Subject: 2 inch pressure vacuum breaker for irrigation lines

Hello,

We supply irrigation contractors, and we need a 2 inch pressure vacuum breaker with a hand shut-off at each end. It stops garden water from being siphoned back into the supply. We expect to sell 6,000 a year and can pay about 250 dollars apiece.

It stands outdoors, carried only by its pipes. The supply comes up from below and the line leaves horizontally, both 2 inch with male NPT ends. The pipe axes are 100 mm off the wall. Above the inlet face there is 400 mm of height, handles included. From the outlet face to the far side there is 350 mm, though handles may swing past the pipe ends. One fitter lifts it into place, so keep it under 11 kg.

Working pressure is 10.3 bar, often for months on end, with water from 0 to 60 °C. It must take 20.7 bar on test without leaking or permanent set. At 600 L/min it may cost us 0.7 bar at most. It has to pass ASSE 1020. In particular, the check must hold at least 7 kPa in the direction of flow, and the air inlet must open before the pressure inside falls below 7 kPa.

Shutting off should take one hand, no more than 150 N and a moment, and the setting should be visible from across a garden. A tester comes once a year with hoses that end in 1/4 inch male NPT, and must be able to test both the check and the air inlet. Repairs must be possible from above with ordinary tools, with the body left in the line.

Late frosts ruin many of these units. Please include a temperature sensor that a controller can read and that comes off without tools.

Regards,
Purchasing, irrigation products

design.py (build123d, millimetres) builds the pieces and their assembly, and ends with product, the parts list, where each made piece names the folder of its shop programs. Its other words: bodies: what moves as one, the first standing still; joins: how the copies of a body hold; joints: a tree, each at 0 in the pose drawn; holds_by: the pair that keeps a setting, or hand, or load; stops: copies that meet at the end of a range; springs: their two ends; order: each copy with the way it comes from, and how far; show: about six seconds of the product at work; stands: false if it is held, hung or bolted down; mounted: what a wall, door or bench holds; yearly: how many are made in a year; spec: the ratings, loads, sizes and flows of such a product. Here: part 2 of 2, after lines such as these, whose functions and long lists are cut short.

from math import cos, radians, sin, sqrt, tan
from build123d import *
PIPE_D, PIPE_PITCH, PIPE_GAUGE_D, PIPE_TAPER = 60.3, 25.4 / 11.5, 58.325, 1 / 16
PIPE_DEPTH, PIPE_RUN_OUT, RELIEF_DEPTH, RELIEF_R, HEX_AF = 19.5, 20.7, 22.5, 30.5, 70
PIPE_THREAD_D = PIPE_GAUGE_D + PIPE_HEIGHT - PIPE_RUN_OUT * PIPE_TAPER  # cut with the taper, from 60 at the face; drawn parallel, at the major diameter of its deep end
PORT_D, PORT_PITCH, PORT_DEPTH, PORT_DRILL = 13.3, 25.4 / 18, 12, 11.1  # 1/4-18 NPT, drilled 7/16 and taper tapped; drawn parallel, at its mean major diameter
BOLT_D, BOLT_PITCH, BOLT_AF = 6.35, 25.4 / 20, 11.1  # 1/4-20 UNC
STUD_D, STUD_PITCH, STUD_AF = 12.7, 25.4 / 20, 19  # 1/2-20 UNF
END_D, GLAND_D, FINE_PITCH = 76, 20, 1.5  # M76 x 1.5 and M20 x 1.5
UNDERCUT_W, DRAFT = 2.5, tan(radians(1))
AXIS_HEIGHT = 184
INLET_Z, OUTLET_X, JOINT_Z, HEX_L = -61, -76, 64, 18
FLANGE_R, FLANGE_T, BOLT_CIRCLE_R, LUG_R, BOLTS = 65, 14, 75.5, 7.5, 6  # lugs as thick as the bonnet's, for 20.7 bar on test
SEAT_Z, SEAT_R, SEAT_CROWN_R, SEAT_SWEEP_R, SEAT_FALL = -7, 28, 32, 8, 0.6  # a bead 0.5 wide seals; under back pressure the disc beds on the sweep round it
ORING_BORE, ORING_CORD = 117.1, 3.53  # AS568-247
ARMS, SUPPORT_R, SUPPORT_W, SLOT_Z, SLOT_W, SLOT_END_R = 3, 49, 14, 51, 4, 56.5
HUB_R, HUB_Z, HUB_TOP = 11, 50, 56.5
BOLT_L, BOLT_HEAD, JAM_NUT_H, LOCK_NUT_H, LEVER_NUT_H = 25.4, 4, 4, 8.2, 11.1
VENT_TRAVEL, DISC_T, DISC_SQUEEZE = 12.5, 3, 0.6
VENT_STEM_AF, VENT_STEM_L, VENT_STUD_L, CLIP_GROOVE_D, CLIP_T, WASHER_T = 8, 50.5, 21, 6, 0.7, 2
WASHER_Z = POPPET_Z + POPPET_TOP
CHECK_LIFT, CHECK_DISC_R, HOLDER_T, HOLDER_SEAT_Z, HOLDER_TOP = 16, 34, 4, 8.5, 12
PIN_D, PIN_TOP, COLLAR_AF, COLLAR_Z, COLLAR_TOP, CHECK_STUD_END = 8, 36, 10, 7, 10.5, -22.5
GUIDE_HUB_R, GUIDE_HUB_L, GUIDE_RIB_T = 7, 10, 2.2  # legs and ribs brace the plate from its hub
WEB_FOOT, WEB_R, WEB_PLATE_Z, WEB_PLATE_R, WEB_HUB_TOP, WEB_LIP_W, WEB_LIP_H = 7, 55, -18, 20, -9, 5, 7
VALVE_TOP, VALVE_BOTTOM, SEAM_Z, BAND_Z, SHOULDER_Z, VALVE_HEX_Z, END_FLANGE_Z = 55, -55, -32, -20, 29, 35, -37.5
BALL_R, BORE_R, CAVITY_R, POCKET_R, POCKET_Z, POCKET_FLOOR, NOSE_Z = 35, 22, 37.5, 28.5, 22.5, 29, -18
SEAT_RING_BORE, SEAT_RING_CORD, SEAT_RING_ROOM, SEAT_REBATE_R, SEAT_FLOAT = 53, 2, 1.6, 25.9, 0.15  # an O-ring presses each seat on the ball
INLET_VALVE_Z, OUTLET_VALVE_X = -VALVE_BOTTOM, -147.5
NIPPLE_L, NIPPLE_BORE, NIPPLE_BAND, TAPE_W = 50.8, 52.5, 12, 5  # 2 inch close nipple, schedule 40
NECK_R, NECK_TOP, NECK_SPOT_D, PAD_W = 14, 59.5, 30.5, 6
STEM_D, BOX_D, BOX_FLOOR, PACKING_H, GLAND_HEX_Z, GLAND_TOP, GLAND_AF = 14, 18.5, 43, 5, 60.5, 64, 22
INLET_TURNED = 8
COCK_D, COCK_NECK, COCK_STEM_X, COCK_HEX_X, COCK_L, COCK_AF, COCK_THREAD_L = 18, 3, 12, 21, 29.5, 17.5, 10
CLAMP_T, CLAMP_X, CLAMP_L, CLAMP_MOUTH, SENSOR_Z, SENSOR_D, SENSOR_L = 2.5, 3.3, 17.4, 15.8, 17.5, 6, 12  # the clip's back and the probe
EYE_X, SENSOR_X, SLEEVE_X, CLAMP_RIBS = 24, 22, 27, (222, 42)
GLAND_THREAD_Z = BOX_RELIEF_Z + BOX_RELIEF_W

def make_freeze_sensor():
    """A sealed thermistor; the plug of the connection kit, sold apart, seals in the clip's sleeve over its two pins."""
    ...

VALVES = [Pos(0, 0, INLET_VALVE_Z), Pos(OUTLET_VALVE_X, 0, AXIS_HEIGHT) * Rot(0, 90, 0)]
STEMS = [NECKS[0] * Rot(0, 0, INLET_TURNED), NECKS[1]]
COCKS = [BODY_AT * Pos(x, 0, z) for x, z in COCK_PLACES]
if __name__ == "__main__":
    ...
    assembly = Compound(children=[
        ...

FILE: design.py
        COCKS[1] * Pos(SENSOR_X, 0, SENSOR_Z) * make_freeze_sensor(),  # Freeze sensor-1
    ])


def thread(male, d, pitch, start, end):
    start, end = ([0, 0, p] if isinstance(p, (int, float)) else p for p in (start, end))
    return {"male": male, "d": d, "pitch": pitch, "from": start, "to": end}

def made(name, material, finish, *threads, **more):
    return {name: {"folder": name.lower().replace(" ", "_"), "material": material, "finish": finish, **({"threads": threads} if threads else {}), **more}}


def bought(name, what, material, finish, *threads, **more):
    return {name: {"bought": what, "material": material, "finish": finish, **({"threads": threads} if threads else {}), **more}}


def put(*copies, way=(0, 0, 1), travel=120, **more):
    return {"put": list(copies), **(more or {"from": way, "travel": travel})}


def valve_steps(n):
    def along(place, *v):
        return list((place * Pos(*v)).position - place.position)

    valve, stem, out = VALVES[n - 1], STEMS[n - 1], (0, -1, 0)
    mouth = along(valve, 0, 0, -1)
    return {"group": f"valve {n}", "steps": [
        put(f"Valve body-{n}"),
        put(f"Seat O-ring-{2 * n - 1}", way=mouth),
        put(f"Seat-{2 * n - 1}", way=mouth),
        put(f"Thrust washer-{n}", path=[[0, 20, 0], along(valve, 0, 0, -80)]),
        put(f"Valve stem-{n}", path=[[0, 48, 0], along(valve, 0, 0, -80)]),
        put(f"Ball-{n}", path=[along(stem, 0, -24, 0), along(valve, 0, 0, -80)]),
        {"group": f"end {n}", "steps": [put(f"End piece-{n}"), *[put(f"{name}-{2 * n}", way=along(valve, 0, 0, 1)) for name in ("Seat O-ring", "Seat")]]},
        put(f"@end {n}", way=mouth),
        put(f"Packing-{n}", way=out),
        put(f"Gland-{n}", way=out)]}


BRONZE = "phosphor bronze"
LOADED = "PPS-GF40"
CAST, GOLD, STAINLESS = "#c49a62 bronze", "#d98a1c anodised aluminium", "stainless steel 304"
COCK = "brass test cock 1/4 NPT male x female, slotted stem, 41 bar"
DOWN, SIDE, FRONT = (0, 0, -1), (1, 0, 0), (0, -1, 0)
SEAT_HEIGHT, JOINT_HEIGHT = AXIS_HEIGHT + SEAT_Z, AXIS_HEIGHT + JOINT_Z
LEVER_PARTS = ("Ball", "Valve stem", "Lever", "Grip", "Lever nut")
SHUT = {"inlet": -INLET_TURNED, "outlet": 0}
OPEN = {name: angle + 90 for name, angle in SHUT.items()}

product = {
    "name": "Pressure vacuum breaker, 2 inch, with two ball valves",
    "yearly": 6000,
    "pieces": {
        **made("Body", BRONZE, CAST, thread(False, PIPE_THREAD_D, PIPE_PITCH, INLET_Z, INLET_Z + PIPE_DEPTH),
               thread(False, PIPE_THREAD_D, PIPE_PITCH, [OUTLET_X, 0, 0], [OUTLET_X + PIPE_DEPTH, 0, 0])),
        **made("Bonnet", BRONZE, CAST, thread(False, BOLT_D, BOLT_PITCH, HUB_Z, HUB_TOP)),
        **made("Canopy", "aluminium 5052-H32", GOLD),
        **made("Vent stem", "brass C360", "brass", thread(True, BOLT_D, BOLT_PITCH, UNDERCUT_W, VENT_STUD_L)),
        **made("Vent spring", STAINLESS, "stainless steel"),
        **made("Poppet", LOADED, "white plastic"),
        **made("Poppet disc", "rubber NBR", "black rubber"),  # both discs 60 Shore A
        **made("Web", "PP-GF30", "white plastic"),
        **made("Check spring", STAINLESS, "stainless steel"),
        **made("Check stem", "brass C360", "brass", thread(True, BOLT_D, BOLT_PITCH, CHECK_STUD_END, -GUIDE_HUB_L - BOLT_PITCH)),
        **made("Disc holder", LOADED, "white plastic"),
        **made("Check disc", "rubber NBR", "black rubber"),
        **made("Guide", "acetal (POM)", "white plastic"),
        **made("Valve body", BRONZE, CAST, thread(False, PIPE_THREAD_D, PIPE_PITCH, VALVE_TOP, VALVE_TOP - PIPE_DEPTH), thread(False, END_D, FINE_PITCH, SEAM_Z, NOSE_Z + 1),
               thread(False, GLAND_D, FINE_PITCH, [0, -NECK_TOP, 0], [0, -GLAND_THREAD_Z, 0])),
        **made("End piece", BRONZE, CAST, thread(False, PIPE_THREAD_D, PIPE_PITCH, VALVE_BOTTOM, VALVE_BOTTOM + PIPE_DEPTH), thread(True, END_D, FINE_PITCH, NOSE_Z, SEAM_Z + UNDERCUT_W)),
        **made("Seat", "PTFE", "white plastic"),
        **made("Ball", "brass CC754S", "chrome"),
        **made("Valve stem", "brass C360", "brass"),
        **made("Thrust washer", "PTFE", "white plastic"),
        **made("Packing", "PTFE", "white plastic"),
        **made("Gland", "brass C360", "brass", thread(True, GLAND_D, FINE_PITCH, GLAND_THREAD_Z - 1, GLAND_HEX_Z - UNDERCUT_W)),
        **made("Lever", "structural steel S355", "chrome"),  # the cold-forming grade S355MC
        **made("Grip", "TPE", "#14284b plastic"),
        **made("Tethered cap", "TPE", "black plastic"),
        **made("Sensor clip", "PA6", "black plastic"),
        "Bonnet O-ring": {"bought": f"ORING {ORING_BORE}x{ORING_CORD}", "material": "rubber NBR"},
        "Seat O-ring": {"bought": f"ORING {SEAT_RING_BORE}x{SEAT_RING_CORD}", "material": "rubber NBR"},
        "Spring washer": {"bought": "ISO7089 M10", "material": STAINLESS, "finish": "stainless steel"},
        "Guide washer": {"bought": "ISO7089 M6", "material": STAINLESS, "finish": "stainless steel"},
        "E-ring": {"bought": "DIN6799 6", "material": STAINLESS, "finish": "stainless steel"},
        **bought("Bonnet bolt", "hexagon bolt 1/4-20 UNC x 1, ASME B18.2.1, cold-worked stainless", STAINLESS, "stainless steel", thread(True, BOLT_D, BOLT_PITCH, 0, -BOLT_L)),
        **bought("Stem nut", "hexagon jam nut 1/4-20 UNC, stainless", STAINLESS, "stainless steel", thread(False, BOLT_D, BOLT_PITCH, 0, JAM_NUT_H)),
        **bought("Canopy nut", "nylon-insert lock nut 1/4-20 UNC, stainless", STAINLESS, "stainless steel", thread(False, BOLT_D, BOLT_PITCH, 0, LOCK_NUT_H)),
        **bought("Guide nut", "nylon-insert lock nut 1/4-20 UNC, stainless", STAINLESS, "stainless steel", thread(False, BOLT_D, BOLT_PITCH, 0, LOCK_NUT_H)),
        **bought("Lever nut", "hexagon nut 1/2-20 UNF, nickel plated", "steel", "nickel", thread(False, STUD_D, STUD_PITCH, 0, LEVER_NUT_H)),
        **bought("Nipple", "close nipple 2 NPT x 2 inch, schedule 40, red brass, ASTM B687", "brass", "brass",
                 *[thread(True, PIPE_THREAD_D, PIPE_PITCH, way * NIPPLE_L / 2, way * 2) for way in (1, -1)]),
        **bought("Thread tape", "PTFE thread seal tape", "PTFE", "white plastic", grams=1),  # lies in the thread; only its free edge is drawn
        **bought("Test cock", COCK, "brass", "brass", thread(True, PORT_D, PORT_PITCH, [0, 0, 0], [-COCK_THREAD_L, 0, 0]),
                 thread(False, PORT_D, PORT_PITCH, [COCK_L, 0, 0], [COCK_L - COCK_THREAD_L, 0, 0])),
        **bought("Cock stem", COCK, "brass", "brass"),
        **bought("Freeze sensor", "sealed NTC 10k probe 6 x 12 with two-pin plug", "PBT", "black plastic", grams=1),
    },
    "bodies": {
        "frame": ["Body-1"],
        "inlet lever": [f"{name}-1" for name in LEVER_PARTS],
        "outlet lever": [f"{name}-2" for name in LEVER_PARTS],
        "check": ["Check stem-1", "Disc holder-1", "Check disc-1", "Guide-1", "Guide washer-1", "Guide nut-1", "E-ring-2"],
        "poppet": ["Poppet-1", "Poppet disc-1", "Spring washer-1"],
        "lower cock": ["Cock stem-1"],
        "upper cock": ["Cock stem-2"],
    },
    "joins": [
        ["Poppet disc-1", "Poppet-1", "snap"],  # stretched over the lip into its recess
        ["Sensor clip-1", "Test cock-2", "snap"],
        ["Freeze sensor-1", "Sensor clip-1", "glue"],  # potted in epoxy
        *[join for n in (1, 2) for join in (
            [f"Grip-{n}", f"Lever-{n}", "overmould"],
            [f"Tethered cap-{n}", f"Test cock-{n}", "press"],  # its ring is stretched onto the neck, captive between boss and cock
            [f"Thread tape-{n}", f"Nipple-{n}", "tie"],  # wound on the thread
            *[[f"{name}-{n}", "Body-1", "glue"] for name in ("Nipple", "Test cock")],  # screwed tight on the taper with anaerobic sealant
            [f"End piece-{n}", f"Valve body-{n}", "glue"])],  # screwed to its shoulder with anaerobic sealant
    ],
    "joints": [
        *[{"name": name, "type": "hinge", "on": "frame", "moves": f"{name} lever", "at": VALVES[n - 1].position, "axis": FRONT, "range": [SHUT[name], OPEN[name]],
           "holds_by": [f"Packing-{n}", f"Valve stem-{n}"]} for n, name in enumerate(SHUT, 1)],  # the seats' friction on the ball holds it too
        {"name": "check", "type": "slide", "on": "frame", "moves": "check", "at": [0, 0, SEAT_HEIGHT], "axis": [0, 0, 1], "range": [0, CHECK_LIFT]},
        {"name": "vent", "type": "slide", "on": "frame", "moves": "poppet", "at": [0, 0, JOINT_HEIGHT], "axis": [0, 0, 1], "range": [0, VENT_TRAVEL]},  # water pressure lifts check and poppet against their springs
        *[{"name": name, "type": "hinge", "on": "frame", "moves": name, "at": (COCKS[n - 1] * Pos(COCK_STEM_X, 0, 0)).position, "axis": FRONT, "range": [0, 90],
           "holds_by": [f"Test cock-{n}", f"Cock stem-{n}"]} for n, name in enumerate(("lower cock", "upper cock"), 1)],
    ],
    "stops": [
        *[{"joint": name, "at": end[name], "between": [f"Lever-{n}", f"Valve body-{n}"]} for n, name in enumerate(SHUT, 1) for end in (SHUT, OPEN)],
        {"joint": "check", "at": 0, "between": ["Check disc-1", "Body-1"]},
        {"joint": "check", "at": CHECK_LIFT, "between": ["Check stem-1", "Web-1"]},
        {"joint": "vent", "at": 0, "between": ["Poppet-1", "Web-1"]},
        {"joint": "vent", "at": VENT_TRAVEL, "between": ["Poppet-1", "Bonnet-1"]},
    ],

    "springs": [
        {"copy": "Check spring-1", "from": ["check", [0, 0, SEAT_HEIGHT + HOLDER_SEAT_Z]], "to": ["frame", [0, 0, AXIS_HEIGHT + SLOT_Z + WEB_PLATE_Z]]},
        {"copy": "Vent spring-1", "from": ["poppet", [0, 0, JOINT_HEIGHT + WASHER_Z + WASHER_T]], "to": ["frame", [0, 0, JOINT_HEIGHT + HUB_Z]]},
    ],
    "order": [  # threaded pieces are screwed in along these straight moves
        put("Body-1"),
        *[step for n in (1, 2) for step in (
            {"group": f"cock {n}", "steps": [put(f"Test cock-{n}", f"Cock stem-{n}"), put(f"Tethered cap-{n}", way=(-1, 0, 0), travel=40)]},
            put(f"@cock {n}", way=SIDE, travel=60))],
        *[step for n, way in ((1, DOWN), (2, (-1, 0, 0))) for step in (
            put(f"Nipple-{n}", way=way), put(f"Thread tape-{n}", in_place="wound"), valve_steps(n), put(f"@valve {n}", way=way),
            {"group": f"lever {n}", "steps": [put(f"Lever-{n}"), put(f"Grip-{n}", way=FRONT)]},
            put(f"@lever {n}", way=FRONT), put(f"Lever nut-{n}", way=FRONT))],
        {"group": "check", "steps": [put("Check stem-1"), *[put(copy, way=DOWN) for copy in ("Disc holder-1", "Check disc-1", "Guide-1", "Guide washer-1", "Guide nut-1")],
                                     put("Check spring-1"), put("Web-1"),  # the web is pressed down to the collar while the E-ring goes on
                                     put("E-ring-2", path=[[-10, 0, 0], [0, 0, 80]], aside={"Web-1": [0, 0, -CHECK_LIFT]})]},
        put("@check"),
        {"group": "poppet", "steps": [put("Poppet-1"), put("Poppet disc-1")]},
        put("@poppet"), put("Bonnet O-ring-1"),
        {"group": "bonnet", "steps": [put("Bonnet-1"), put("Vent stem-1", way=DOWN), put("Stem nut-1"), put("Vent spring-1", way=DOWN), put("Spring washer-1", way=DOWN),
                                      put("E-ring-1", path=[[-15, 0, 0], [0, 0, -80]])]},
        put("@bonnet"), put(*[f"Bonnet bolt-{n + 1}" for n in range(BOLTS)]), put("Canopy-1"), put("Canopy nut-1"),
        {"group": "sensor", "steps": [put("Sensor clip-1"), put("Freeze sensor-1", way=SIDE)]},
        put("@sensor", way=FRONT),
    ],
    "show": [
        {"move": {"inlet": OPEN["inlet"]}, "seconds": 1.2},
        {"move": {"check": CHECK_LIFT, "vent": VENT_TRAVEL}, "seconds": 0.6},
        {"move": {"outlet": OPEN["outlet"]}, "seconds": 1.5},
        {"move": {"inlet": 0}, "seconds": 1.2},
        {"move": {"check": 0, "vent": 0}, "seconds": 0.6},
        {"move": {"outlet": 0}, "seconds": 1},
    ],
    "stands": False,
    "mounted": ["End piece-1", "End piece-2"],
    "spec": {
        "use": "outdoor, wet", "celsius": [0, 60], "grams": 9700,
        "mates": [["End piece-1", "2 NPT"], ["End piece-2", "2 NPT"]],
        "loads": [*[{"in": copy, "bar": 10.3} for copy in ("Body-1", "Bonnet-1", "Valve body-1", "Valve body-2")], *[{"joint": name, "newtons": 150} for name in SHUT]],
        "flows": [{"of": "water", "bar": 10.3, "in": [0, 0, 5], "out": [OUTLET_VALVE_X + VALVE_BOTTOM + 5, 0, AXIS_HEIGHT],
                   "open": {**OPEN, "check": CHECK_LIFT, "vent": VENT_TRAVEL}, "shut": SHUT}],
    },
}
